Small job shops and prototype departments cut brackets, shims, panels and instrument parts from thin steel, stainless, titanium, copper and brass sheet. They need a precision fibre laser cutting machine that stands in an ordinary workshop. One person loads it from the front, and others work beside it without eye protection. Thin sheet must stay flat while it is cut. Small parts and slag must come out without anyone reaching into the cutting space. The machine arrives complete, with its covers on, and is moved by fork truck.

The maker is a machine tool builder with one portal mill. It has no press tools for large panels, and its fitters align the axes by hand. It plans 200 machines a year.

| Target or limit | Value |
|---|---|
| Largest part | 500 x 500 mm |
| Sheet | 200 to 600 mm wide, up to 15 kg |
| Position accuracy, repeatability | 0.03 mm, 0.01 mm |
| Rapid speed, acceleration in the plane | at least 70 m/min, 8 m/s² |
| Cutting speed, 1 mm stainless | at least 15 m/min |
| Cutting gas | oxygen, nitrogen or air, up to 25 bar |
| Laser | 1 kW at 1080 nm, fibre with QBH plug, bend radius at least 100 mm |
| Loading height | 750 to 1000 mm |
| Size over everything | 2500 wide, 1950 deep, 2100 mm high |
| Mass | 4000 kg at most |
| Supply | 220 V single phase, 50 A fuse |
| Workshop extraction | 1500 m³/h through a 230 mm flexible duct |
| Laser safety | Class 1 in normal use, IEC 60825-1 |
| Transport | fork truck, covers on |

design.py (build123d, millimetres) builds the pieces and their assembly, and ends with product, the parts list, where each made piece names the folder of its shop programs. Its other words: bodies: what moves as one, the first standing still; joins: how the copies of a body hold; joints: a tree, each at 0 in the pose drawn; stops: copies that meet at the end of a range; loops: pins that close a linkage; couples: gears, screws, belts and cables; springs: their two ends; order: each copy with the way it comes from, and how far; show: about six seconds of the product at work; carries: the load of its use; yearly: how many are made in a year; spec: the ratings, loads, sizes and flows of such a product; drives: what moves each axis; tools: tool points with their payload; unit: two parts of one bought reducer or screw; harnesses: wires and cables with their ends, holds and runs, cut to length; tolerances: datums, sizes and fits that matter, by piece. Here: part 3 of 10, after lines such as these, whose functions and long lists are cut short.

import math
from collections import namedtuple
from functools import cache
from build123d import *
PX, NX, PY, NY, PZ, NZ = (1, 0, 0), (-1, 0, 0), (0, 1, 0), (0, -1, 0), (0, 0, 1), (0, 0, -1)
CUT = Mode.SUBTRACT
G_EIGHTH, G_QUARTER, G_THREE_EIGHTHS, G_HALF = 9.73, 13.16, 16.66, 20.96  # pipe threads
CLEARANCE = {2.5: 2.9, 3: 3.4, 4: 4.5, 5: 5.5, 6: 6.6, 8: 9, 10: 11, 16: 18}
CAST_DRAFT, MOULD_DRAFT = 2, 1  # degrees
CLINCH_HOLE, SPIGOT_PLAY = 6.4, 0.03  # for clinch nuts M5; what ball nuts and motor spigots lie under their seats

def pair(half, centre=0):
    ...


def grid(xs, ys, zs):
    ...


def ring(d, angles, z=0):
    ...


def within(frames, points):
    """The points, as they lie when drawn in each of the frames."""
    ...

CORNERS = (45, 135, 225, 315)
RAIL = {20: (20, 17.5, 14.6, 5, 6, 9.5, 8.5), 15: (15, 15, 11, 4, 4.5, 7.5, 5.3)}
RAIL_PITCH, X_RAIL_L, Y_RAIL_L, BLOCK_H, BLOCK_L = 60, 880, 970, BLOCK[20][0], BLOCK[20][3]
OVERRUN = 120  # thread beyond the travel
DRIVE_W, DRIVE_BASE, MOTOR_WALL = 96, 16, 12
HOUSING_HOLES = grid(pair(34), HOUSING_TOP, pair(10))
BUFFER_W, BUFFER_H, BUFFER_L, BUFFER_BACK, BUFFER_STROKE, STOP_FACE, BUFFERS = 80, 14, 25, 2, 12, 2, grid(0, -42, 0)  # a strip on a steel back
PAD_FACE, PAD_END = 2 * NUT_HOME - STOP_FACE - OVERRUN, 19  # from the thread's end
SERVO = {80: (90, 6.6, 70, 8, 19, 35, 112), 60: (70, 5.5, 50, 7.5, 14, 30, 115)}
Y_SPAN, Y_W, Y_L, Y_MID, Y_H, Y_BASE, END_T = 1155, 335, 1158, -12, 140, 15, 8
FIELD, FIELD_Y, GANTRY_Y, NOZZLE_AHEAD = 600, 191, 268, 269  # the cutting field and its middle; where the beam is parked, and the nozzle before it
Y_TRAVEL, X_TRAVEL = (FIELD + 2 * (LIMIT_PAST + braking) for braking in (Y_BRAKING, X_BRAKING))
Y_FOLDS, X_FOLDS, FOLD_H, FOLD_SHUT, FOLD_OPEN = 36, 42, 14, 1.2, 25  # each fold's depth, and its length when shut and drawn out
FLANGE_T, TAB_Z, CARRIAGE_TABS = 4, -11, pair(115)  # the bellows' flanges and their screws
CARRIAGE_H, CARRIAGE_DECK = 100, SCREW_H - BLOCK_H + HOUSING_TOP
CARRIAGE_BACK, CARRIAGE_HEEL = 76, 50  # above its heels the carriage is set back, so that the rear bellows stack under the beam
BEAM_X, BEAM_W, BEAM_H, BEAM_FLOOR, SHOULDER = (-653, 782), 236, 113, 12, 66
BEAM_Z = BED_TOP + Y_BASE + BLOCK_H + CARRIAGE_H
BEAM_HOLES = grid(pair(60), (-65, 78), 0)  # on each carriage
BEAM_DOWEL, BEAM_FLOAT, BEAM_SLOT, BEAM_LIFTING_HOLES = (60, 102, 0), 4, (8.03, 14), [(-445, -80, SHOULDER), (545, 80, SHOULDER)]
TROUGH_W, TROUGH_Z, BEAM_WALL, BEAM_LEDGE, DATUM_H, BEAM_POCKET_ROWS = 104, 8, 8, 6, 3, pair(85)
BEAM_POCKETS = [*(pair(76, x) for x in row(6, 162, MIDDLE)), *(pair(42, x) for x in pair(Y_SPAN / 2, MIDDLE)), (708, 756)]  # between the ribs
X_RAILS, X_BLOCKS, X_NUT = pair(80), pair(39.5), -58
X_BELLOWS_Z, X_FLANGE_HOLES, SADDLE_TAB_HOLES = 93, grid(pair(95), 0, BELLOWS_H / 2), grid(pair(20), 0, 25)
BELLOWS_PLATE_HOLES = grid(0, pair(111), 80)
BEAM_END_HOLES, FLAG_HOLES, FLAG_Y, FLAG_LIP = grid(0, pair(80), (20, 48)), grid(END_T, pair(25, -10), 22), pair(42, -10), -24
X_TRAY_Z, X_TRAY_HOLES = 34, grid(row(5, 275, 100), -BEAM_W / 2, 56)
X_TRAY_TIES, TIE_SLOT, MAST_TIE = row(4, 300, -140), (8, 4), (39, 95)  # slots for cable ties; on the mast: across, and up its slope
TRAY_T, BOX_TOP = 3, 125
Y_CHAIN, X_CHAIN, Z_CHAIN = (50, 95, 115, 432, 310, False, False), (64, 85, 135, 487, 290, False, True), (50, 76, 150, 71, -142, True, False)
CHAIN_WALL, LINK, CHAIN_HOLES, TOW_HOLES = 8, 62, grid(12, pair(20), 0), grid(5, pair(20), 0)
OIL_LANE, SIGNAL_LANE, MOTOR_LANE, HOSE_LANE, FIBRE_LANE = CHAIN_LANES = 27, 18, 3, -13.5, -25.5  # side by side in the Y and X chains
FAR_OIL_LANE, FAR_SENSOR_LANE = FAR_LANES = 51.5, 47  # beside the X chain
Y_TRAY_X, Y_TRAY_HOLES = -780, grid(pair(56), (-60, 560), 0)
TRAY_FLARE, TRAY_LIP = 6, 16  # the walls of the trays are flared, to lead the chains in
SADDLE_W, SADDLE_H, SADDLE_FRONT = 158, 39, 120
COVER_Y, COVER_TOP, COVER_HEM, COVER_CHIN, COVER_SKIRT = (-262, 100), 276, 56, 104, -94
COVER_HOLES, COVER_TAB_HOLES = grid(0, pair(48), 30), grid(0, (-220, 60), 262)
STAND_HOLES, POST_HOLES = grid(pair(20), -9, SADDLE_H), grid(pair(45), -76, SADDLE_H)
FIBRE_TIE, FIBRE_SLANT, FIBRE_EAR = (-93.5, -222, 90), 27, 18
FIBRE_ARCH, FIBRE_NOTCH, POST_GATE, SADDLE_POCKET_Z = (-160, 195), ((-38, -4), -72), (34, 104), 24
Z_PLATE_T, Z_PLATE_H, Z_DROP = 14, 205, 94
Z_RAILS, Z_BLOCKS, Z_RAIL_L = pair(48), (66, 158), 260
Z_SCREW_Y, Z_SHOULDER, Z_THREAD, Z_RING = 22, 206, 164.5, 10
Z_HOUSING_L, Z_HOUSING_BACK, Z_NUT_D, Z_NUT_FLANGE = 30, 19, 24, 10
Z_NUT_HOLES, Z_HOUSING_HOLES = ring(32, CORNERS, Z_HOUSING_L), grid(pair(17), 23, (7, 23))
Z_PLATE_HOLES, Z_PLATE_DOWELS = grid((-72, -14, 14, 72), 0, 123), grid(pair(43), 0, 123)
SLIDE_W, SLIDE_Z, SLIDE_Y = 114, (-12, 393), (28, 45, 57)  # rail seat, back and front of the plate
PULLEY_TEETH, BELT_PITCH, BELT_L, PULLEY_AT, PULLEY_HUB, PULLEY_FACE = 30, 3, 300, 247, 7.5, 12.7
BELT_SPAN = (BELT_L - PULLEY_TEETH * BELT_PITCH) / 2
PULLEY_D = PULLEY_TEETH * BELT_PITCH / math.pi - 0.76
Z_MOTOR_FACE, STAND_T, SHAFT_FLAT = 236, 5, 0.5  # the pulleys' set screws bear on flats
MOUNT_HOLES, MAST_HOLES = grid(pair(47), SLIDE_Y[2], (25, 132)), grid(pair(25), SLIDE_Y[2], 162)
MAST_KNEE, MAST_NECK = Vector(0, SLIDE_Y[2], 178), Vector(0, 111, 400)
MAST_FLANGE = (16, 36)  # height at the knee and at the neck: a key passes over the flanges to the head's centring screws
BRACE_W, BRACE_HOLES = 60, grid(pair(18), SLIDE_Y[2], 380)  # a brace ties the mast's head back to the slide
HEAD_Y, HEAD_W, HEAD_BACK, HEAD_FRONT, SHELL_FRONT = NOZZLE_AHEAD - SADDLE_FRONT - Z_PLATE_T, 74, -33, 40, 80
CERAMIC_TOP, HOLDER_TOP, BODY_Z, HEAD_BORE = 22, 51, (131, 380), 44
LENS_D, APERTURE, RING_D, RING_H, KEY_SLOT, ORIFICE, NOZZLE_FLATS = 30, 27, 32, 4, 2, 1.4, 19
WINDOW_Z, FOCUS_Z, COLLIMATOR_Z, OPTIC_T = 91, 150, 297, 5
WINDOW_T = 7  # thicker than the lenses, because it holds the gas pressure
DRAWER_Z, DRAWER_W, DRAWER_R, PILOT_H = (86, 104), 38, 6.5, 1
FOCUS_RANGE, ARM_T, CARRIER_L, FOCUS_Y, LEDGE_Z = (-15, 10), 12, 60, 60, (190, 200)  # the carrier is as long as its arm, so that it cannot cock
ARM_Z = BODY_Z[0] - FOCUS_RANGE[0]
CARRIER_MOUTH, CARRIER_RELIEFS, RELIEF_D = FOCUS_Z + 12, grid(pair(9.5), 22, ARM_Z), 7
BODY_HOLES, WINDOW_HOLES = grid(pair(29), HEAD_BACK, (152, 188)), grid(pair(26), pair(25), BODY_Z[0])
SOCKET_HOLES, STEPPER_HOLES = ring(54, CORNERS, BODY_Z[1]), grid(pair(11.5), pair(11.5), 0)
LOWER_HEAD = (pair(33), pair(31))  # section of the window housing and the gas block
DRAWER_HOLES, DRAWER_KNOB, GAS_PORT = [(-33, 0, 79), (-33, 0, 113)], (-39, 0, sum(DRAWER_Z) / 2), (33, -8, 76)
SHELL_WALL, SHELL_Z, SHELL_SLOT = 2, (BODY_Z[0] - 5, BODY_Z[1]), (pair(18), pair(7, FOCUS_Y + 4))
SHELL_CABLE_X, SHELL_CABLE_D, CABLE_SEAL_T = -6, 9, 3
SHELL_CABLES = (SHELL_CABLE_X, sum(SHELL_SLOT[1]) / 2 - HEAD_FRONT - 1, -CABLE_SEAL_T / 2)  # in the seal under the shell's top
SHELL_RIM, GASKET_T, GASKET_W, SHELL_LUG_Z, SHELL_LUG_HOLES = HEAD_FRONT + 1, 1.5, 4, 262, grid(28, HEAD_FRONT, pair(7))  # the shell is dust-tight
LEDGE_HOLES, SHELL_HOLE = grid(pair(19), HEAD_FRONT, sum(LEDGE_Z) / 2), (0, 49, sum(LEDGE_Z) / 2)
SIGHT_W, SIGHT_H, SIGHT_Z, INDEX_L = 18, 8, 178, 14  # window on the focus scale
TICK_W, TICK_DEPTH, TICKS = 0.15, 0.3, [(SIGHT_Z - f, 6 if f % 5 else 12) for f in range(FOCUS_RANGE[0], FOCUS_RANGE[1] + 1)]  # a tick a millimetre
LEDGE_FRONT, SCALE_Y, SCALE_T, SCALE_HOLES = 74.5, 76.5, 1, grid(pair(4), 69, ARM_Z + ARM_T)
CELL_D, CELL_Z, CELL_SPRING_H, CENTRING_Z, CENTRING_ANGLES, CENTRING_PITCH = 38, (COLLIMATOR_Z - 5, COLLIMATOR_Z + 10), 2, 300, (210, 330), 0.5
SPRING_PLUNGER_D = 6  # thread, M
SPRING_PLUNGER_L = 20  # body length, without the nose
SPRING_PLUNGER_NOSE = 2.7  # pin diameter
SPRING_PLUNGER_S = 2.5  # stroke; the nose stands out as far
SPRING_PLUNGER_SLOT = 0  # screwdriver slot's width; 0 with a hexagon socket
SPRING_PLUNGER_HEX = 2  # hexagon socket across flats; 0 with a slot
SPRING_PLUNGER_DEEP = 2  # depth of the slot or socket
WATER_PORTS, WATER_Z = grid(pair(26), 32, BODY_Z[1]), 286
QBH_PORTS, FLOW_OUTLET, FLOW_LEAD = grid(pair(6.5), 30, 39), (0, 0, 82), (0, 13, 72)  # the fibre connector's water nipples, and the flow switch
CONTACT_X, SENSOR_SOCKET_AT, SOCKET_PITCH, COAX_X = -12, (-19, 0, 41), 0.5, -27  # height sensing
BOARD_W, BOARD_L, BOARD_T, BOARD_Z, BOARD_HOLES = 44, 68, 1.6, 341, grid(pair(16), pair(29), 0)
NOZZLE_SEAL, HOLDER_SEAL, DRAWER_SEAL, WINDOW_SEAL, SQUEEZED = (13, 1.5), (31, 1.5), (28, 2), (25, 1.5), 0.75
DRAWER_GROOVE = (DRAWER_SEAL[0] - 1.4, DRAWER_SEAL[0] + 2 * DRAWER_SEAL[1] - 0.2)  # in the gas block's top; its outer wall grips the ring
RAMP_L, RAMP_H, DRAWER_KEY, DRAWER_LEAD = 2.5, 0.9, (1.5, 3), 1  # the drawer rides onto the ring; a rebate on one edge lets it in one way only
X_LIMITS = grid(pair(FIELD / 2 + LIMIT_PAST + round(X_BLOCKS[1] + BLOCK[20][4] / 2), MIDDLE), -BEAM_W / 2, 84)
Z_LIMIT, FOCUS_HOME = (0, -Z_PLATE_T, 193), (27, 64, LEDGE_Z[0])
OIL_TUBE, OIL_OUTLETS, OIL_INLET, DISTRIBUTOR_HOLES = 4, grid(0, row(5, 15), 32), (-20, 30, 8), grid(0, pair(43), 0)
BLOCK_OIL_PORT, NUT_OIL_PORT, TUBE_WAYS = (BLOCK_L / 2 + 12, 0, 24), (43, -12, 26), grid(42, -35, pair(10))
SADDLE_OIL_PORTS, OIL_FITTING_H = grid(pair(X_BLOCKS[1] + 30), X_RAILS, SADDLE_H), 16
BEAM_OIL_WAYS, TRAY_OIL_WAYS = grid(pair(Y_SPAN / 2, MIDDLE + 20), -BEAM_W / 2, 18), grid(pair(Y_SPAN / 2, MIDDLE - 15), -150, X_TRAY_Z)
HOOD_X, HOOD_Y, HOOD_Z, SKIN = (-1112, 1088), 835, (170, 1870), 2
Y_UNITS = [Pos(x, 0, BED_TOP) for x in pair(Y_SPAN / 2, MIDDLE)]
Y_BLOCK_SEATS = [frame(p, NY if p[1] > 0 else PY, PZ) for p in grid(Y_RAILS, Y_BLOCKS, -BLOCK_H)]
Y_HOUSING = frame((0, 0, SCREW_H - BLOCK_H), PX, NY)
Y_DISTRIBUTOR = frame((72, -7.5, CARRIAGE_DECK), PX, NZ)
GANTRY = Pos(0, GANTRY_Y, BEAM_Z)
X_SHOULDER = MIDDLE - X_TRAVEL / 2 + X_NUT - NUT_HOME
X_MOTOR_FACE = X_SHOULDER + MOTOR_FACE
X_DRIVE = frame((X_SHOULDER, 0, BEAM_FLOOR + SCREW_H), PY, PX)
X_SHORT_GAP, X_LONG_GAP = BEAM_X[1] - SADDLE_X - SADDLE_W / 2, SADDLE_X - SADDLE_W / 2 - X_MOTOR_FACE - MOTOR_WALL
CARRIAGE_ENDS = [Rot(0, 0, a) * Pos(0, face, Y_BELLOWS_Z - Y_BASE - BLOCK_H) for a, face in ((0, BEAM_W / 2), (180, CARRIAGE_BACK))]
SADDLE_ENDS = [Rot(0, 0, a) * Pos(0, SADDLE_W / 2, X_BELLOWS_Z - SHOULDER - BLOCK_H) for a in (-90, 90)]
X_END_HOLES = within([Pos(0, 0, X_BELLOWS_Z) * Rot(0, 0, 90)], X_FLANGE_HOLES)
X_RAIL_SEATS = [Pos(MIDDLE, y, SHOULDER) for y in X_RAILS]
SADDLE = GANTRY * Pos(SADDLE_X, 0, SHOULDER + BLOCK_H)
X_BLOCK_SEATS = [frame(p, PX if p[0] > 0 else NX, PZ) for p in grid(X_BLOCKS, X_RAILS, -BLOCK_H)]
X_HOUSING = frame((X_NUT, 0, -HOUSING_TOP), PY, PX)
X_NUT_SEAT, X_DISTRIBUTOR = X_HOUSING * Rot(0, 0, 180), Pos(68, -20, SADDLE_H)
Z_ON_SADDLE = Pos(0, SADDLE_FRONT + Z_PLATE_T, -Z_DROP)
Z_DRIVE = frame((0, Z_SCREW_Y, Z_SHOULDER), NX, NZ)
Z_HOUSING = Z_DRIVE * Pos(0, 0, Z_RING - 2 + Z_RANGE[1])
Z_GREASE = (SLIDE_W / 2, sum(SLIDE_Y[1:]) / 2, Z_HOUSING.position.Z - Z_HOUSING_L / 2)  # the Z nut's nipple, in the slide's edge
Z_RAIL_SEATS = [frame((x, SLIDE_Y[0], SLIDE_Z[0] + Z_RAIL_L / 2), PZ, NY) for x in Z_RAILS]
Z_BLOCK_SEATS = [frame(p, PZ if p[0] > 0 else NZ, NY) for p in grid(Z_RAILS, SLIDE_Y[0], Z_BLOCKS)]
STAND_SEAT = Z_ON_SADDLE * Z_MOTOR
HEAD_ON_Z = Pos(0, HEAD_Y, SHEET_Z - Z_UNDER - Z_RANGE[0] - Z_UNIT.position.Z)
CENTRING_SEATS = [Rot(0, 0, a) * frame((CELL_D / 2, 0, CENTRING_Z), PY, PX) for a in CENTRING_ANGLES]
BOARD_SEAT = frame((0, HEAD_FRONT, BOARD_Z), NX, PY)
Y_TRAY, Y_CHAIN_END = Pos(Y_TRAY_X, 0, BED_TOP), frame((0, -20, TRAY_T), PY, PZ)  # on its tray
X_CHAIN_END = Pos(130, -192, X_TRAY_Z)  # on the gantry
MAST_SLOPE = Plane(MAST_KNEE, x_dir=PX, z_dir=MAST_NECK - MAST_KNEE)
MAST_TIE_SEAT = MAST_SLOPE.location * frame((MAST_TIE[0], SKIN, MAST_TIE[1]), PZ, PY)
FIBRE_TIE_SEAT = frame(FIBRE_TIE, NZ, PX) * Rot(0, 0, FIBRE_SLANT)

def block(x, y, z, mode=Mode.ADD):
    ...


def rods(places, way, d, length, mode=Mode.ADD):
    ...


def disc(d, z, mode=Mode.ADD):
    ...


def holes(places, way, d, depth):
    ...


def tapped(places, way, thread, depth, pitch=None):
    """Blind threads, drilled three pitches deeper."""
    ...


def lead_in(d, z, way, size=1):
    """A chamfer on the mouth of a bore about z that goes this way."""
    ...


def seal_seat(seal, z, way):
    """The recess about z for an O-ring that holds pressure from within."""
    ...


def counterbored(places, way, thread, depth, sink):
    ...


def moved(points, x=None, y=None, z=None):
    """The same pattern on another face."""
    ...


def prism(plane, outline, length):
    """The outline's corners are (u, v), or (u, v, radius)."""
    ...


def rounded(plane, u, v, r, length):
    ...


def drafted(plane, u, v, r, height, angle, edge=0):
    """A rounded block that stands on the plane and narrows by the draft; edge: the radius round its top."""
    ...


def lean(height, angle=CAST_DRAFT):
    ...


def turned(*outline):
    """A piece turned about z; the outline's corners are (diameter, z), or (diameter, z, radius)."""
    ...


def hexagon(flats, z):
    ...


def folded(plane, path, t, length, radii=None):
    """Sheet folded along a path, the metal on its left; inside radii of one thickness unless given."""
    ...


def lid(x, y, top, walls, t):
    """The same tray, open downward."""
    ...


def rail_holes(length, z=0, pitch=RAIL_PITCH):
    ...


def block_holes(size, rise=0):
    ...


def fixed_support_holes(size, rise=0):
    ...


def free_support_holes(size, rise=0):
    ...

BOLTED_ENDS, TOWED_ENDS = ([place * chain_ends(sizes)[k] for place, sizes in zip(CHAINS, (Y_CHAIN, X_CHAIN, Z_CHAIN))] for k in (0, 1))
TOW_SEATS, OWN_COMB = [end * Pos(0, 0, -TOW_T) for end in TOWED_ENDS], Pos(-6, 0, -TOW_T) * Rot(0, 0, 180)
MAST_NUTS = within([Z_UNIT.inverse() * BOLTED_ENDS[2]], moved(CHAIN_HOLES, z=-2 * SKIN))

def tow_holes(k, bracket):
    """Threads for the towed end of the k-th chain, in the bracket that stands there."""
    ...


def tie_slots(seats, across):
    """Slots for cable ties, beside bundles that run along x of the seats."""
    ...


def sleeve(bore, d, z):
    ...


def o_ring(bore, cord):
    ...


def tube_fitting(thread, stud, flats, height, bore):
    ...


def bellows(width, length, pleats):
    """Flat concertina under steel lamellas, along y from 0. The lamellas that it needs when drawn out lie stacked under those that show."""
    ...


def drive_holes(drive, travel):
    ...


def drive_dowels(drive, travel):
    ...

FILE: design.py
def make_y_carriage():
    deck = CARRIAGE_DECK
    half = [(88, deck), (88, 0), (132, 0), (132, deck), (150, deck), (150, CARRIAGE_H)]
    with BuildPart() as carriage:
        add(prism(Plane.XZ, half + [(-x, z) for x, z in half[::-1]], pair(BEAM_W / 2)))
        block(pair(150), (-BEAM_W / 2, -CARRIAGE_BACK), (CARRIAGE_HEEL, CARRIAGE_H), CUT)
        for s, window in ((-1, (4 - CARRIAGE_BACK, -28)), (1, (28, 100))):  # windows for the oil line, and lightening pockets
            add(rounded(Plane.XY, pair(45), window, 11, (deck, CARRIAGE_H)), mode=CUT)
            add(rounded(Plane.XY, pair(43, 95 * s), pair(42), 11, (deck + 16, CARRIAGE_H)), mode=CUT)
        counterbored(within(Y_BLOCK_SEATS, block_holes(20, CARRIAGE_H)), NZ, 5, CARRIAGE_H, CARRIAGE_H - 45)
        counterbored(moved(within([Y_HOUSING], HOUSING_HOLES), z=CARRIAGE_H), NZ, 6, CARRIAGE_H - deck, CARRIAGE_H - deck - 18)
        tapped(moved(BEAM_HOLES, z=CARRIAGE_H), NZ, 8, 20)
        holes(moved([BEAM_DOWEL], z=CARRIAGE_H), NZ, 8, 14)
        tapped(within([Y_DISTRIBUTOR], DISTRIBUTOR_HOLES), PZ, 4, 10)
        for end, way in zip(CARRIAGE_ENDS, (NY, PY)):
            tapped(within([end], grid(CARRIAGE_TABS, 0, TAB_Z)), way, 4, 10)
    return carriage.part


def make_y_tray():
    wall = [(68, 0), (68, 68 - TRAY_LIP), (68 + TRAY_FLARE, 68)]
    with BuildPart() as tray:
        add(folded(Plane.XZ, [*((-x, z) for x, z in wall[::-1]), *wall], TRAY_T, (-585, 120)))
        holes(Y_TRAY_HOLES, PZ, 5.5, TRAY_T)
        holes(within([Y_CHAIN_END], CHAIN_HOLES), NZ, 5.5, TRAY_T)
    return tray.part


# Gantry


def beam_trough(top, length):
    """The cast trough of the screw, with a pad under each of its ends."""
    wall = [(TROUGH_W / 2, TROUGH_Z, 4), (TROUGH_W / 2 + lean(top - TROUGH_Z), top)]
    tail = X_SHOULDER + X_TRAVEL + OVERRUN
    with BuildPart() as room:
        add(prism(Plane.YZ, wall + [(-y, *rest) for y, *rest in wall[::-1]], length))
        for x in ((X_MOTOR_FACE, X_SHOULDER + STOP_FACE), (tail + PAD_FACE, tail + PAD_END)):
            add(drafted(Plane.XY.offset(TROUGH_Z), x, pair(DRIVE_W / 2 - 2), 5, BEAM_FLOOR - TROUGH_Z + top - SHOULDER, 10), mode=CUT)
    return room.part


def beam_pockets():
    return [drafted(Plane.XY.offset(-5), x, pair(25, y), 10, SHOULDER - 15, CAST_DRAFT, 5) for x in BEAM_POCKETS for y in BEAM_POCKET_ROWS]


def beam_wall(side):
    """Inside of the wall that carries the bellows, from the top down. The front one ends in the datum shoulder of the rail bed 20."""
    inner = BEAM_W / 2 - BEAM_WALL
    ledge, rail = inner - BEAM_LEDGE, X_RAILS[1] + RAIL[20][0] / 2
    foot = [(ledge, SHOULDER + DATUM_H), (rail, SHOULDER + DATUM_H), (rail, SHOULDER)] if side > 0 else [(ledge, SHOULDER)]
    return [(side * y, z) for y, z in ((inner, BEAM_H), (inner, X_BELLOWS_Z), (ledge, X_BELLOWS_Z), *foot)]


def make_beam():
    half = BEAM_W / 2
    with BuildPart() as beam:
        block(BEAM_X, pair(half), (0, SHOULDER))
        for s in (-1, 1):
            add(prism(Plane.YZ, [(s * half, SHOULDER), (s * half, BEAM_H), *beam_wall(s)], (X_MOTOR_FACE, BEAM_X[1])))
        add([beam_trough(SHOULDER, BEAM_X), *beam_pockets()], mode=CUT)
        tapped(within(X_RAIL_SEATS, rail_holes(X_RAIL_L)), NZ, 5, 13)
        holes(drive_holes(X_DRIVE, X_TRAVEL) + drive_dowels(X_DRIVE, X_TRAVEL), NZ, 6, BEAM_FLOOR)
        counterbored(moved(within(Y_UNITS, BEAM_HOLES), z=SHOULDER), NZ, 8, SHOULDER, 22)
        fixed, free = moved(within(Y_UNITS, [BEAM_DOWEL]), z=0)
        holes([fixed], PZ, 8, BEAM_SLOT[1])
        with BuildSketch(Pos(free)):  # the second dowel only squares the beam
            SlotCenterToCenter(BEAM_FLOAT, BEAM_SLOT[0])
        extrude(amount=BEAM_SLOT[1], mode=CUT)
        holes(BEAM_OIL_WAYS, PY, 10, 12)
        tapped(BEAM_LIFTING_HOLES, NZ, 10, 20)
        tapped(moved(BEAM_END_HOLES, x=BEAM_X[0]), PX, 6, 14)
        tapped(moved(BEAM_END_HOLES, x=BEAM_X[1]), NX, 6, 14)
        tapped(moved(BELLOWS_PLATE_HOLES, x=X_MOTOR_FACE), PX, 4, 10)
        tapped(X_TRAY_HOLES, PY, 6, 15)
        holes(X_LIMITS, PY, 8, BEAM_WALL + BEAM_LEDGE)
    return beam.part


def make_bellows_plate():
    with BuildPart() as plate:
        block((-SKIN, 0), pair(BEAM_W / 2), (SHOULDER + 0.5, BOX_TOP))
        add(rounded(Plane.YZ, pair(43), (0, X_DRIVE.position.Z + 43), 4, (-SKIN, 0)), mode=CUT)  # round the motor
        holes(BELLOWS_PLATE_HOLES + X_END_HOLES, NX, CLEARANCE[4], SKIN)
    return plate.part


def make_beam_end_plate():
    with BuildPart() as plate:
        block((0, END_T), pair(BEAM_W / 2), (0, BEAM_H))
        counterbored(moved(BEAM_END_HOLES, x=END_T), NX, 6, END_T, 4)
        counterbored(moved(X_END_HOLES, x=END_T), NX, 4, END_T, 4.5)
        holes(FLAG_HOLES, NX, 4, END_T)
    return plate.part


def make_limit_flag():
    with BuildPart() as flag:
        add(folded(Plane.XZ, [(END_T, 32), (END_T, 6), (END_T + 36, 6), (END_T + 36, FLAG_LIP), (END_T + 20, FLAG_LIP)], SKIN, (-FLAG_Y[1], -FLAG_Y[0])))
        holes(FLAG_HOLES, PX, 4.5, SKIN)
    return flag.part


def make_motor_box():
    with BuildPart() as box:
        add(lid((-SKIN, X_MOTOR_FACE - BEAM_X[0] - 2), pair(BEAM_W / 2 + SKIN), BOX_TOP, (BOX_TOP, 0, BOX_TOP, BOX_TOP), SKIN))
        holes(BEAM_END_HOLES, NX, 6.6, SKIN)
        add(rounded(Plane.XZ, (18, 84), (92, 116), 10, pair(5, BEAM_W / 2)), mode=CUT)  # cables
    return box.part


def make_y_chain_bracket():
    top = TOW_SEATS[0].position.Z + TRAY_T - BEAM_Z
    with BuildPart() as bracket:
        add(folded(Plane.XZ, [(0, 8), (0, top), (-178, top)], TRAY_T, (-62, 96)))
        block((-60, 0), (5, 62), (0, top), CUT)
        add(folded(Plane.XY, [(-TRAY_T, -90), (-TRAY_T, -104), (120, -104)], TRAY_T, (BOX_TOP, top - 7)))  # a rib, which lies on the motor box
        add(prism(Plane.XZ, [(15, top - 7), (120, top - 7), (120, BOX_TOP + 4)], (96, 110)), mode=CUT)
        holes(BEAM_END_HOLES[:2], NX, 6.6, TRAY_T)
        tow_holes(0, GANTRY * Pos(BEAM_X[0] - SKIN, 0, 0))
    return bracket.part


def lane_gaps(lanes):
    """Between and beside the lanes, so that each bundle lies on a bridge of its own."""
    sides = [2 * lanes[0] - lanes[1], *lanes, 2 * lanes[-1] - lanes[-2]]
    return [(a + b) / 2 for a, b in zip(sides, sides[1:])]


def make_x_tray():
    front, floor = -BEAM_W / 2, X_TRAY_Z - TRAY_T
    seats = [Pos(x, X_CHAIN_END.position.Y, X_TRAY_Z) for x in X_TRAY_TIES]
    with BuildPart() as tray:
        add(folded(Plane.YZ, [(front - 124 - TRAY_FLARE, 96), (front - 124, 96 - TRAY_LIP), (front - 124, floor), (front, floor), (front, 72)], TRAY_T, (-615, 720)))
        block((-615, X_MOTOR_FACE), (front - 12, front), (0, 96), CUT)
        holes(X_TRAY_HOLES, NY, 6.6, TRAY_T)
        holes(within([X_CHAIN_END], CHAIN_HOLES), NZ, CLINCH_HOLE, TRAY_T)
        tie_slots(seats[:-1], lane_gaps(CHAIN_LANES))
        tie_slots(seats[-1:], pair(7, sum(FAR_LANES) / 2))
        holes(TRAY_OIL_WAYS, NZ, 24, TRAY_T)
    return tray.part


def x_bellows(length, lugs=0):
    """A tab is screwed to the saddle at y = 0; the far flange is tapped, in lugs if it stands off its plate."""
    with BuildPart() as cover:
        add(bellows(BEAM_W - 18, length, X_FOLDS))
        block(pair(30), (-FLANGE_T, 0), (4, 33))
        with Locations(*[Plane(p, z_dir=PY) for p in SADDLE_TAB_HOLES]):
            CounterSinkHole(CLEARANCE[4] / 2, 4.5, FLANGE_T, 90)
        rods(moved(X_FLANGE_HOLES, y=length + lugs), NY, 10, lugs + FLANGE_T)
        holes(moved(X_FLANGE_HOLES, y=length + lugs), NY, 4, 10)
    return cover.part


def make_x_short_bellows():
    return x_bellows(X_SHORT_GAP)


def make_x_long_bellows():
    return x_bellows(X_LONG_GAP, MOTOR_WALL)


# Saddle and Z axis


def make_saddle():
    over_wall = BEAM_H - SHOULDER - BLOCK_H + 2
    outline = [(-108, 0), (108, 0), (108, over_wall), (SADDLE_FRONT, over_wall), (SADDLE_FRONT, SADDLE_H), (-89, SADDLE_H), (-89, 21), (-108, 21)]
    with BuildPart() as saddle:
        add(prism(Plane.YZ, outline, pair(SADDLE_W / 2)))
        add(rounded(Plane.XY, (-44, 34), pair(34, STAND_SEAT.position.Y), 6, (SADDLE_POCKET_Z, SADDLE_H)), mode=CUT)  # room for the Z motor
        add(rounded(Plane.XY, FIBRE_NOTCH[0], (-108, FIBRE_NOTCH[1]), 6, (SADDLE_POCKET_Z, SADDLE_H)), mode=CUT)
        counterbored(within(X_BLOCK_SEATS, block_holes(20, SADDLE_H)), NZ, 5, SADDLE_H, SADDLE_H - 15)
        counterbored(moved(within([X_HOUSING], HOUSING_HOLES), z=SADDLE_H), NZ, 6, SADDLE_H, SADDLE_H - 18)
        tapped(moved(within([Z_ON_SADDLE], Z_PLATE_HOLES), y=SADDLE_FRONT), NY, 6, 14)
        for x, way in zip(pair(SADDLE_W / 2), (PX, NX)):
            tapped(moved(COVER_HOLES, x=x), way, 4, 9)
        tapped(STAND_HOLES + POST_HOLES, NZ, 6, 15)
        holes(moved(within([Z_ON_SADDLE], Z_PLATE_DOWELS), y=SADDLE_FRONT), NY, 6, 12)
        for end, way in zip(SADDLE_ENDS, (NX, PX)):  # seats of the bellows' tabs
            add(end * rounded(Plane.XY, pair(39), (-FLANGE_T, 20), 8.5, (0, 2 * SADDLE_H)), mode=CUT)
            tapped(within([end], moved(SADDLE_TAB_HOLES, y=-FLANGE_T)), way, 4, 10)
        tapped(within([X_DISTRIBUTOR], DISTRIBUTOR_HOLES), NZ, 4, 10)
        holes(SADDLE_OIL_PORTS, NZ, 6, 7)
        holes(SADDLE_OIL_PORTS, NZ, 5, SADDLE_H)
        holes(moved(within([X_NUT_SEAT], [NUT_OIL_PORT]), z=0), PZ, 10, SADDLE_H)
    return saddle.part


def cover_flank(top):
    rear, front = COVER_Y[0] + SKIN + 0.5, COVER_Y[1] - SKIN - 0.5
    return [(rear, top), (rear, COVER_HEM), (COVER_SKIRT, COVER_HEM), (COVER_SKIRT, 21), (SADDLE_FRONT - 2, 21), (SADDLE_FRONT - 2, COVER_CHIN - 1), (front, COVER_CHIN - 1), (front, top)]


def make_saddle_cover():
    side, (ear_x, ear_y, ear_z) = SADDLE_W / 2, FIBRE_TIE
    with BuildPart() as cover:
        add(lid((-side, side + SKIN), COVER_Y, COVER_TOP, (24, 24, COVER_TOP - COVER_HEM, COVER_TOP - COVER_CHIN), SKIN))
        add(prism(Plane.YZ, cover_flank(COVER_TOP - 20), (side, side + SKIN)))
        add(folded(Plane.XY, [(ear_x - SKIN, ear_y + FIBRE_EAR), (ear_x - SKIN, COVER_Y[0]), (0, COVER_Y[0])], SKIN, pair(FIBRE_EAR, ear_z)))
        tie_slots([FIBRE_TIE_SEAT], pair(6))
        add(rounded(Plane.XZ, pair(52), pair(24, 168), 23, pair(5, -COVER_Y[1])), mode=CUT)  # the belt's way
        block(pair(Z_CHAIN[1] / 2 + 5), pair(Z_CHAIN[0] / 2 + 5, TOWED_ENDS[2].position.Y - GANTRY_Y + Z_CHAIN[0] / 2), pair(5, COVER_TOP), CUT)
        block(pair(8, side), pair(45, X_CHAIN_END.position.Y), (COVER_TOP - 71, COVER_TOP), CUT)
        holes(moved(COVER_HOLES, x=side), PX, 4.5, SKIN)
        holes(moved(COVER_TAB_HOLES, x=-side), PX, 4, SKIN)
    return cover.part


def make_saddle_cover_side():
    with BuildPart() as side:
        add(prism(Plane.YZ, cover_flank(COVER_TOP - 2), (-SKIN, 0)))
        add(rounded(Plane.YZ, (2 * COVER_Y[0], FIBRE_ARCH[0]), (0, FIBRE_ARCH[1]), 50, (-SKIN, 0)), mode=CUT)
        holes(COVER_HOLES + COVER_TAB_HOLES, NX, 4.5, SKIN)
    return side.part


def make_z_motor_stand():  # takes a servo 60; its slots tension the belt
    _, y, z = STAND_SEAT.position
    with BuildPart() as stand:
        add(folded(Plane.YZ, [(-22, SADDLE_H), (y - 36, SADDLE_H), (y - 36, z), (y + 34, z)], STAND_T, pair(34)))
        holes([(0, y, z)], PZ, SERVO[60][2] + 0.2, STAND_T)
        holes(within([STAND_SEAT], ring(SERVO[60][0], CORNERS)), PZ, 5, STAND_T)
        with Locations(*STAND_HOLES):
            add(rounded(Plane.XY, pair(3.3), pair(5.5), 3.2, (0, STAND_T)), mode=CUT)
    return stand.part


def make_chain_post():
    face, shelf = TOW_SEATS[2].position.Y - GANTRY_Y, TOW_SEATS[1].position.Z - SADDLE.position.Z
    with BuildPart() as post:
        add(folded(Plane.YZ, [(-87, SADDLE_H), (face, SADDLE_H), (face, shelf), (-235, shelf)], TRAY_T, (-55, 77)))
        block((55, 77), (-87, face), (SADDLE_H, 150), CUT)  # room for the oil distributor
        block((-55, -18), (-235, -140), (shelf - TRAY_T, shelf), CUT)  # the cables go down here, and through the gate
        add(rounded(Plane.XZ, pair(POST_GATE[0]), (0, POST_GATE[1]), 12, (-face, 87)), mode=CUT)
        holes(POST_HOLES, PZ, 6.6, TRAY_T)
        for k in (1, 2):
            tow_holes(k, SADDLE)
    return post.part


def make_z_plate():
    with BuildPart() as plate:
        block(pair(SADDLE_W / 2), (-Z_PLATE_T, 0), (0, Z_PLATE_H))
        block(pair(32), (-Z_PLATE_T, 0), (0, Z_SHOULDER + 30))
        fillet(plate.edges().filter_by(Axis.Y).sort_by_distance((0, 0, Z_PLATE_H))[:2], 8.5)
        holes(Z_PLATE_DOWELS, NY, 6, Z_PLATE_T)
        holes([Z_LIMIT], PY, 8, Z_PLATE_T)
        counterbored(Z_PLATE_HOLES, NY, 6, Z_PLATE_T, 6.5)
        counterbored(within(Z_BLOCK_SEATS, block_holes(15, Z_PLATE_T)), PY, 4, Z_PLATE_T, 6.5)
        holes(within([Z_DRIVE], fixed_support_holes(10)) + within([Z_DRIVE * Pos(0, 0, Z_THREAD)], free_support_holes(10)), NY, 6, Z_PLATE_T)
    return plate.part

def make_z_slide():
    seat, back, front = SLIDE_Y
    with BuildPart() as slide:
        block(pair(SLIDE_W / 2), (back, front), SLIDE_Z)
        for s in (-1, 1):  # rail beds 15
            block((s * 36, s * SLIDE_W / 2), (seat, back), (SLIDE_Z[0], SLIDE_Z[0] + Z_RAIL_L))
        block((36, Z_RAILS[1] - RAIL[15][0] / 2), (seat - DATUM_H, seat), (SLIDE_Z[0], SLIDE_Z[0] + Z_RAIL_L))  # datum shoulder
        tapped(within(Z_RAIL_SEATS, rail_holes(Z_RAIL_L)), PY, 4, 12)
        counterbored(moved(within([Z_HOUSING], Z_HOUSING_HOLES), y=front), NY, 5, front - back, 5.5)
        tapped(MOUNT_HOLES, NY, 6, 15)
        tapped([Z_GREASE], NX, 6, 7)
        holes([Z_GREASE], NX, 5, SLIDE_W / 2 + 1.5)
        holes(moved([Z_GREASE], x=0, y=back), PY, 3, Z_GREASE[1] - back)
        holes(MAST_HOLES + BRACE_HOLES, NY, 5, front - back)
    return slide.part


def make_z_nut_housing():
    with BuildPart() as housing:
        block(pair(23), (-Z_HOUSING_BACK, SLIDE_Y[1] - Z_SCREW_Y), (0, Z_HOUSING_L))
        disc(Z_NUT_D, (2, Z_HOUSING_L), CUT)
        lead_in(Z_NUT_D, Z_HOUSING_L, NZ, 0.5)
        disc(14, (0, 2), CUT)
        tapped(Z_NUT_HOLES, NZ, 4, 11)
        tapped(Z_HOUSING_HOLES, NY, 5, 11)
        holes([(0, 0, Z_HOUSING_L / 2)], PY, 3, SLIDE_Y[1] - Z_SCREW_Y)  # grease for the nut
    return housing.part


def make_z_buffer():
    return sleeve(18, 24.5, (0, Z_RING))


def pulley(bore):
    with BuildPart() as wheel:
        with BuildSketch(Plane.XY.offset(PULLEY_HUB)):
            Circle(PULLEY_D / 2)
            with PolarLocations(PULLEY_D / 2 - 0.3, PULLEY_TEETH):
                Circle(0.95, mode=CUT)
        extrude(amount=PULLEY_FACE)
        rods(grid(0, 0, (PULLEY_HUB, PULLEY_HUB + PULLEY_FACE - 1.2)), PZ, 32, 1.2)
        disc(bore + 12, (0, PULLEY_HUB))
        disc(bore, (0, PULLEY_HUB + PULLEY_FACE), CUT)
        holes([(0, 0, PULLEY_HUB / 2)], NX, 4, 20)
    return wheel.part


def make_screw_pulley():
    return pulley(8)


def make_motor_pulley():
    return pulley(14)


def make_z_belt():  # its teeth are left out
    with BuildPart() as belt:
        with BuildSketch():
            SlotCenterToCenter(BELT_SPAN, PULLEY_D + 2.4, rotation=90)
            SlotCenterToCenter(BELT_SPAN, PULLEY_D, rotation=90, mode=CUT)
        extrude(amount=4.5, both=True)
    return belt.part


def make_chain_mast():
    knee, neck = MAST_KNEE, MAST_NECK
    (low, high), start, end = MAST_FLANGE, 4, (neck - knee).length - 4
    flank = Plane(knee, x_dir=MAST_SLOPE.y_dir, z_dir=PX)
    with BuildPart() as mast:
        add(folded(Plane.YZ, [(neck.Y, neck.Z + 50), (neck.Y, neck.Z), (knee.Y, knee.Z), (knee.Y, 150)], SKIN, pair(46)))
        add(folded(MAST_SLOPE, [(-51, high), (-51, 0), (51, 0), (51, high)], SKIN, (start, end)))
        add(prism(flank, [(low, start), (high, start), (high, end)], pair(SLIDE_W / 2)), mode=CUT)
        holes(MAST_HOLES, PY, 5.5, SKIN)
        holes(MAST_NUTS, PY, CLEARANCE[6], 2 * SKIN)
        tie_slots([MAST_TIE_SEAT], (-10, 0))
    return mast.part


def make_mast_brace():
    """The chain's screws pass through the mast into its clinch nuts."""
    (_, foot, low), (_, head, neck) = BRACE_HOLES[0], MAST_NECK
    with BuildPart() as brace:
        add(folded(Plane.YZ, [(head - SKIN, neck + 50), (head - SKIN, neck + 22), (foot, low + 14), (foot, low - 12)], SKIN, pair(BRACE_W / 2)))
        holes(BRACE_HOLES, PY, CLEARANCE[5], SKIN)
        holes(MAST_NUTS, PY, CLINCH_HOLE, SKIN)
    return brace.part


# Cutting head


def make_head_mount():
    back = SLIDE_Y[2] - HEAD_Y
    with BuildPart() as mount:
        block(pair(55), (back, back + 12), (60, 200))
        block(pair(HEAD_W / 2), (back, HEAD_BACK), (60, 200))
        holes(within([HEAD_ON_Z.inverse()], MOUNT_HOLES), PY, 6.6, 12)
        counterbored(moved(BODY_HOLES, y=back), PY, 6, HEAD_BACK - back, HEAD_BACK - back - 18)
    return mount.part


def make_head_body():
    with BuildPart() as body:
        block(pair(HEAD_W / 2), (HEAD_BACK, HEAD_FRONT), BODY_Z)
        # The beam's way, with the bores of lens carrier and collimator
        disc(RING_D, BODY_Z, CUT)
        disc(HEAD_BORE, (BODY_Z[0], ARM_Z + CARRIER_L + FOCUS_RANGE[1] + 2), CUT)
        disc(HEAD_BORE, (CELL_Z[0], BODY_Z[1]), CUT)
        lead_in(HEAD_BORE, BODY_Z[1], NZ)
        block(pair(7.03), (0, HEAD_FRONT), (BODY_Z[0], ARM_Z + ARM_T + FOCUS_RANGE[1]), CUT)
        with Locations(*[seat * Pos(0, 0, 30) for seat in CENTRING_SEATS]):
            CounterBoreHole(4, 5, 11, 30)
        holes([(0, HEAD_FRONT, CENTRING_Z)], NY, SPRING_PLUNGER_D, 20)
        # Water goes down beside the collimator, across and up again
        holes(WATER_PORTS, NZ, G_EIGHTH, 9)  # G1/8 ports
        holes(WATER_PORTS, NZ, 8.8, BODY_Z[1] - WATER_Z + 4)
        holes(moved(WATER_PORTS[:1], x=-HEAD_W / 2, z=WATER_Z), PX, 6, HEAD_W / 2 + WATER_PORTS[1][0])
        add(BOARD_SEAT * rounded(Plane.XY, pair(BOARD_W / 2 + 1), pair(BOARD_L / 2 - 9), 5.5, (-1.5, 0)), mode=CUT)  # room under the board
        tapped(within([BOARD_SEAT], BOARD_HOLES), NY, 3, 6)
        tapped(LEDGE_HOLES, NY, 4, 9)
        tapped([(s * x, y, SHELL_LUG_Z + z) for x, y, z in SHELL_LUG_HOLES for s in (-1, 1)], NY, 3, 7)
        tapped(BODY_HOLES, PY, 6, 14)
        tapped(WINDOW_HOLES, PZ, 4, 10)
        tapped(SOCKET_HOLES, NZ, 4, 10)
    return body.part


def shell_flank(front):
    """The side of what stands inside the shell: clear of the gasket, then along the wall."""
    return [(HEAD_W / 2 - GASKET_W - 1, HEAD_FRONT), *((HEAD_W / 2 - SHELL_WALL - lean(y - SHELL_RIM, MOULD_DRAFT), y) for y in (HEAD_FRONT + 5, front))]


def make_shell_lug():
    front = HEAD_FRONT + 14
    with BuildPart() as lug:
        add(prism(Plane.XY, [(23, HEAD_FRONT), *shell_flank(front), (23, front)], pair(11)))
        holes(SHELL_LUG_HOLES, PY, CLEARANCE[3], front - HEAD_FRONT)
        holes(moved([SHELL_HOLE], z=0), PX, 3, HEAD_W / 2)
    return lug.part


def make_shell_gasket():  # the shell's rim squeezes it by a third
    half = (SHELL_Z[1] - SHELL_Z[0]) / 2
    with BuildPart() as gasket:
        add(rounded(Plane.XY, pair(HEAD_W / 2), pair(half), 4.5, (0, GASKET_T)))
        add(rounded(Plane.XY, pair(HEAD_W / 2 - GASKET_W), pair(half - GASKET_W), 2, (0, GASKET_T)), mode=CUT)
    return gasket.part


def make_cable_seal():  # its slit opens for the cables as the shell goes on
    with BuildPart() as seal:
        add(rounded(Plane.XY, pair(23), (0.5, 34), 2, (-CABLE_SEAL_T, 0)))
        holes(moved([SHELL_CABLES], z=0), NZ, SHELL_CABLE_D, CABLE_SEAL_T)
        block(pair(0.2, SHELL_CABLE_X), (0, SHELL_CABLES[1]), (-CABLE_SEAL_T, 0), CUT)
    return seal.part


def make_focus_plate():  # takes a NEMA 11
    half = HEAD_W / 2 - SHELL_WALL
    flank = shell_flank(LEDGE_FRONT)
    motor, t = (0, FOCUS_Y, LEDGE_Z[1]), LEDGE_Z[1] - LEDGE_Z[0]
    with BuildPart() as plate:
        add(prism(Plane.XY, flank + [(-x, y) for x, y in flank[::-1]], LEDGE_Z))
        holes([(COAX_X, HEAD_FRONT - 2, LEDGE_Z[1])], NZ, 11, t)  # the sensor cable's way
        holes([motor], NZ, 22.1, 2.5)
        holes([motor], NZ, 7, t)
        holes(within([Pos(motor)], STEPPER_HOLES), NZ, CLEARANCE[2.5], t)
        holes([FOCUS_HOME], PZ, 8, t)
        counterbored(moved(LEDGE_HOLES, y=LEDGE_FRONT), NY, 4, LEDGE_FRONT - HEAD_FRONT, LEDGE_FRONT - HEAD_FRONT - 28)
        for x, way in zip(pair(half), (PX, NX)):
            tapped(moved([SHELL_HOLE], x=x), way, 3, 8)
    return plate.part


def shell_form(inset):
    """The shell's outside, or the room that lies so far inside it."""
    rim = Plane((0, SHELL_RIM, 0), x_dir=NX, z_dir=PY)
    return drafted(rim, pair(HEAD_W / 2 - inset), (SHELL_Z[0] + inset, SHELL_Z[1] - inset), 4.5 - inset, SHELL_FRONT - SHELL_RIM - inset, MOULD_DRAFT, 3 - inset)


def shell_slot(top):
    """The cables' way, with a mouth to the rim by which the shell slides on over them."""
    middle, z = sum(SHELL_SLOT[1]) / 2, (SHELL_Z[1] - 2 * SHELL_WALL, top)
    with BuildPart() as slot:
        add(rounded(Plane.XY, *SHELL_SLOT, 6, z))
        add(prism(Plane.XY, [(SHELL_CABLE_X + x, y) for x, y in ((-5.5, SHELL_RIM), (5.5, SHELL_RIM), (5, middle), (-5, middle))], z))
    return slot.part


def shell_moulding():
    with BuildPart() as shell:
        add(shell_form(0))
        add(shell_form(SHELL_WALL), mode=CUT)
        add(shell_slot(SHELL_Z[1]), mode=CUT)
        add(rounded(Plane.XZ, pair(SIGHT_W / 2), pair(SIGHT_H / 2, SIGHT_Z), 3, (-SHELL_FRONT, SHELL_WALL - SHELL_FRONT)), mode=CUT)
        add(rounded(Plane.XY, pair(1.3, COAX_X), pair(3.6, HEAD_FRONT), 1.2, pair(5, SHELL_Z[0])), mode=CUT)  # the sensor cable fills it, with a dab of sealant
    return shell.part


def make_head_shell():
    with BuildPart() as shell:
        add(shell_moulding())
        holes(grid(-HEAD_W / 2, SHELL_HOLE[1], (SHELL_HOLE[2], SHELL_LUG_Z)), PX, CLEARANCE[3], HEAD_W)
    return shell.part


def make_sight_glass():
    with BuildPart() as glass:
        add(rounded(Plane.XY, pair(SIGHT_W / 2 - 0.05), pair(SIGHT_H / 2 - 0.05), 2.95, (0, SHELL_WALL)))
        block(pair(INDEX_L / 2), pair(TICK_W / 2), (SHELL_WALL - TICK_DEPTH, SHELL_WALL), CUT)  # index line
    return glass.part


def make_focus_scale():  # its wing is the home sensor's target
    foot = ARM_Z + ARM_T
    with BuildPart() as strip:
        add(folded(Plane.YZ, [(FOCUS_Y + 5.5, foot), (SCALE_Y, foot), (SCALE_Y, SIGHT_Z - FOCUS_RANGE[0] + 5)], SCALE_T, pair(SIGHT_W / 2)))
        add(prism(Plane.XY, [(7, 65.5), (21, 65.5), (21, 58), (33, 58), (33, 73), (7, 73)], (foot, foot + SCALE_T)))
        holes(SCALE_HOLES, PZ, CLEARANCE[2.5], SCALE_T)
        for z, length in TICKS:
            block(pair(length / 2), (SCALE_Y - TICK_DEPTH, SCALE_Y), pair(TICK_W / 2, z), CUT)
    return strip.part


def drawer_outline(play, z, rebate=0):
    half = DRAWER_W / 2 + play
    return rounded(Plane.XY, (-50, half), (-half, half - rebate), DRAWER_R + play, z)


def lens_seat(z, top, t=OPTIC_T):
    """For an optic that lies on z under a ring M32 x 1."""
    disc(LENS_D + 0.1, (z, top), CUT)
    disc(RING_D - 1, (z + 2, top), CUT)
    disc(RING_D, (z + t - 1, top), CUT)


def make_window_housing():
    low, top, face, mouth = DRAWER_Z[0] - PILOT_H, BODY_Z[0], LOWER_HEAD[0][0], DRAWER_W / 2 + DRAWER_LEAD
    with BuildPart() as housing:
        block(*LOWER_HEAD, (low, top))
        block(pair(HEAD_W / 2), (HEAD_BACK, HEAD_FRONT), (SHELL_Z[0], top))  # shuts the focus arm's slot, and carries the gasket
        disc(APERTURE, (low, top), CUT)
        add(drawer_outline(0.05, (low, DRAWER_Z[1] - DRAWER_KEY[1] + 0.2)), mode=CUT)
        add(drawer_outline(0.05, (low, DRAWER_Z[1] + 0.05), DRAWER_KEY[0] - 0.2), mode=CUT)
        add(prism(Plane.XY, [(face, -mouth), (face + 4 * DRAWER_LEAD, 2 * DRAWER_LEAD - mouth), (face + 4 * DRAWER_LEAD, mouth - 2 * DRAWER_LEAD), (face, mouth)], (low, DRAWER_Z[1] + 0.05)), mode=CUT)
        holes(WINDOW_HOLES, NZ, CLEARANCE[4], top - low)
        tapped(DRAWER_HOLES[1:], PX, 3, 8)
    return housing.part


def make_gas_block():
    top = DRAWER_Z[0]
    with BuildPart() as chamber:
        block(*LOWER_HEAD, (HOLDER_TOP, top))
        add(drawer_outline(0, (HOLDER_TOP, top)), mode=Mode.INTERSECT)  # the drawer's sealing face, and pilot in its slot
        block(*LOWER_HEAD, (HOLDER_TOP, top - PILOT_H))
        disc(24, (HOLDER_TOP, top), CUT)
        tapped([(0, 0, HOLDER_TOP)], PZ, 30, 12, 1)
        seal_seat(HOLDER_SEAL, HOLDER_TOP, PZ)
        add(sleeve(*DRAWER_GROOVE, (top - SQUEEZED * DRAWER_SEAL[1], top)), mode=CUT)
        counterbored(moved(WINDOW_HOLES, z=HOLDER_TOP), PZ, 4, top - HOLDER_TOP, BODY_Z[0] - HOLDER_TOP - 62)
        tapped(DRAWER_HOLES[:1], PX, 3, 8)
        tapped([GAS_PORT], NX, G_EIGHTH, 9)  # G1/8 port
        holes([GAS_PORT], NX, 6, 30)
        holes([(20, 31, HOLDER_TOP + 11)], NY, 6, 1.5)
    return chamber.part


def make_window_drawer():
    (low, top), face = DRAWER_Z, LOWER_HEAD[0][0]
    with BuildPart() as drawer:
        add([drawer_outline(0, (low, top - DRAWER_KEY[1])), drawer_outline(0, DRAWER_Z, DRAWER_KEY[0])])
        block((-50, face), pair(DRAWER_W / 2), DRAWER_Z, CUT)
        block((face, face + 3.5), pair(DRAWER_W / 2), DRAWER_Z)
        holes([(face + 3.5, DRAWER_W / 2 - DRAWER_KEY[0] + 3.5, top)], NZ, 7, DRAWER_KEY[1])  # the rebate runs out in the slot's flared mouth
        block((face - 6, face), pair(DRAWER_W / 2), (low - 12, top + 14))
        disc(24, DRAWER_Z, CUT)
        lens_seat(WINDOW_Z, top, WINDOW_T)
        seal_seat(WINDOW_SEAL, WINDOW_Z, NZ)
        add(prism(Plane.XZ, [(DRAWER_W / 2 - RAMP_L, low), (DRAWER_W / 2, low), (DRAWER_W / 2, low + RAMP_H)], pair(DRAWER_W)), mode=CUT)
        lead_in(24, low, PZ)
        tapped([DRAWER_KNOB], PX, 4, 9)
        holes(DRAWER_HOLES, NX, CLEARANCE[3], 6)
    return drawer.part


def make_drawer_knob():
    return turned((0, -8), (4, -8), (4, 0), (8, 0), (8, 10), (16, 13), (16, 17, 1.5), (0, 17))


def make_window_seal():
    return o_ring(*WINDOW_SEAL)


def make_drawer_seal():
    return o_ring(*DRAWER_SEAL)


def make_holder_seal():
    return o_ring(*HOLDER_SEAL)


def make_nozzle_seal():
    return o_ring(*NOZZLE_SEAL)


def make_protective_window():
    with BuildPart() as window:
        disc(LENS_D, (0, WINDOW_T))
    return window.part


def lens(crown):
    with BuildPart() as glass:
        with BuildSketch(Plane.XZ):
            with BuildLine():
                Polyline((0, OPTIC_T + crown), (0, 0), (LENS_D / 2, 0), (LENS_D / 2, OPTIC_T), (13, OPTIC_T))
                TangentArc((0, OPTIC_T + crown), (13, OPTIC_T), tangent=(1, 0))
            make_face()
        revolve(axis=Axis.Z)
    return glass.part


def make_focus_lens():
    return lens(1.3)


def make_collimator_lens():
    return lens(1.9)


def make_lens_ring():
    with BuildPart() as piece:
        add(sleeve(APERTURE, RING_D, (0, RING_H)))
        chamfer(piece.edges().filter_by(GeomType.CIRCLE).group_by(SortBy.RADIUS)[-1].sort_by(Axis.Z)[0], 0.6)
        block(pair(RING_D), pair(KEY_SLOT / 2), (RING_H - 1, RING_H), CUT)
    return piece.part


def make_lens_carrier():  # it slides on a film of PFPE grease
    top = ARM_Z + CARRIER_L
    with BuildPart() as carrier:
        disc(HEAD_BORE - 0.05, (ARM_Z, top))
        chamfer(carrier.edges().sort_by(Axis.Z)[-1], 1)
        block(pair(7), (0, LEDGE_FRONT), (ARM_Z, ARM_Z + ARM_T))
        holes(CARRIER_RELIEFS, PZ, RELIEF_D, CARRIER_L)  # beside the arm; they also let the air past
        disc(APERTURE, (ARM_Z, top), CUT)
        lens_seat(FOCUS_Z, top)
        disc(RING_D + 4, (CARRIER_MOUTH, top), CUT)
        holes([(0, FOCUS_Y, ARM_Z)], PZ, 10, ARM_T)
        tapped(SCALE_HOLES, NZ, 2.5, 6)
    return carrier.part


def make_focus_motor():
    with BuildPart() as motor:
        block(pair(14), pair(14), (0, 32))
        chamfer(motor.edges().filter_by(Axis.Z), 1)
        disc(22, (-2, 0))
        holes(STEPPER_HOLES, PZ, 2.5, 5)
        disc(5.1, (-2, 26), CUT)
    return motor.part


def make_focus_screw():
    with BuildPart() as screw:
        disc(5, (BODY_Z[0] + 1 - LEDGE_Z[1], 25))
    return screw.part


def make_focus_nut():
    return sleeve(5, 10.03, (0, ARM_T))


def make_collimator_cell():
    with BuildPart() as cell:
        add(sleeve(APERTURE, CELL_D, CELL_Z))
        lens_seat(COLLIMATOR_Z, CELL_Z[1])
    return cell.part


def make_cell_spring():  # bowed 0.2 further than it sits
    t, d, preload = 0.4, HEAD_BORE - 1, 0.2
    rise = CELL_SPRING_H + preload - t
    radius = d * d / (8 * rise) + rise / 2
    with BuildPart() as washer:
        add(sleeve(RING_D + 1, d, pair(5)))
        rods([(0, -d, radius - preload)], PY, 2 * radius, 2 * d, Mode.INTERSECT)
        holes([(0, -d, radius - preload)], PY, 2 * (radius - t), 2 * d)
    return washer.part


def make_centring_screw():  # from its tip
    with BuildPart() as screw:
        add(turned((0, 0), (6, 0), (6, 2), (8, 3), (8, 18), (0, 18)))
        add(hexagon(4, (14, 18)), mode=CUT)
    return screw.part


def make_spring_plunger_body():
    lip = 0.15 * SPRING_PLUNGER_D
    with BuildPart() as body:
        with Locations((0, 0, -SPRING_PLUNGER_L / 2)):
            Cylinder(SPRING_PLUNGER_D / 2, SPRING_PLUNGER_L)
        chamfer(body.edges().filter_by(GeomType.CIRCLE), 0.1 * SPRING_PLUNGER_D)
        with Locations((0, 0, -lip / 2)):
            Cylinder(SPRING_PLUNGER_NOSE / 2 + 0.05, lip, mode=Mode.SUBTRACT)
        with Locations((0, 0, -lip - 0.35 * SPRING_PLUNGER_L)):
            Cylinder(SPRING_PLUNGER_NOSE / 2 + 0.08 * SPRING_PLUNGER_D, 0.7 * SPRING_PLUNGER_L, mode=Mode.SUBTRACT)  # room for the spring
        if SPRING_PLUNGER_SLOT:
            with Locations((0, 0, SPRING_PLUNGER_DEEP / 2 - SPRING_PLUNGER_L)):
                Box(2 * SPRING_PLUNGER_D, SPRING_PLUNGER_SLOT, SPRING_PLUNGER_DEEP, mode=Mode.SUBTRACT)
        else:
            with BuildSketch(Plane.XY.offset(-SPRING_PLUNGER_L)):
                RegularPolygon(SPRING_PLUNGER_HEX / 2, 6, major_radius=False)
            extrude(amount=SPRING_PLUNGER_DEEP, mode=Mode.SUBTRACT)
    return body.part


def make_spring_plunger_pin():
    lip = 0.15 * SPRING_PLUNGER_D
    with BuildPart() as pin:
        with Locations((0, 0, (SPRING_PLUNGER_S - lip) / 2)):
            Cylinder(SPRING_PLUNGER_NOSE / 2, SPRING_PLUNGER_S + lip)
        fillet(pin.edges().filter_by(GeomType.CIRCLE).sort_by(Axis.Z)[-1], 0.42 * SPRING_PLUNGER_NOSE)
        with Locations((0, 0, -lip - 0.1 * SPRING_PLUNGER_D - 0.01)):
            Cylinder(SPRING_PLUNGER_NOSE / 2 + 0.07 * SPRING_PLUNGER_D, 0.2 * SPRING_PLUNGER_D + 0.02)  # the collar, stops under the lip
    return pin.part


def make_collimator_barrel():
    low, top, d = CELL_Z[1] + CELL_SPRING_H, BODY_Z[1], HEAD_BORE - 0.05
    with BuildPart() as barrel:
        add(turned((APERTURE, low), (d - 1, low), (d, low + 1), (d, top), (64, top), (64, top + 6), (APERTURE, top + 6)))
        holes(SOCKET_HOLES, PZ, CLEARANCE[4], 6)
    return barrel.part


def make_water_fitting():
    return tube_fitting(G_EIGHTH, 6, 13, 19, 4.5)


def make_water_plug():  # as expanded in its bore of 6
    return turned((0, -6), (5.4, -6), (6.03, -5.5), (6.03, 0), (4, 0), (4, -1.5), (0, -1.5))


def make_fibre_socket():  # QBH
    with BuildPart() as socket:
        add(turned((20, 0), (64, 0), (64, 6), (38, 6), (38, 16), (44, 16), (44, 30), (20, 30)))
        holes(moved(SOCKET_HOLES, z=0), PZ, 4.5, 6)
    return socket.part


def make_fibre_plug():
    with BuildPart() as plug:
        add(turned((0, 8), (19.9, 8), (19.9, 30), (28, 30), (28, 48), (16, 54), (14, 82), (0, 82)))
        rods(QBH_PORTS, NY, 10, 24)  # push-in nipples for tube 6
        holes(QBH_PORTS, NY, 4, 26)
        add(sleeve(12, 21, pair(3, QBH_PORTS[0][2])), mode=CUT)  # water jacket
    return plug.part
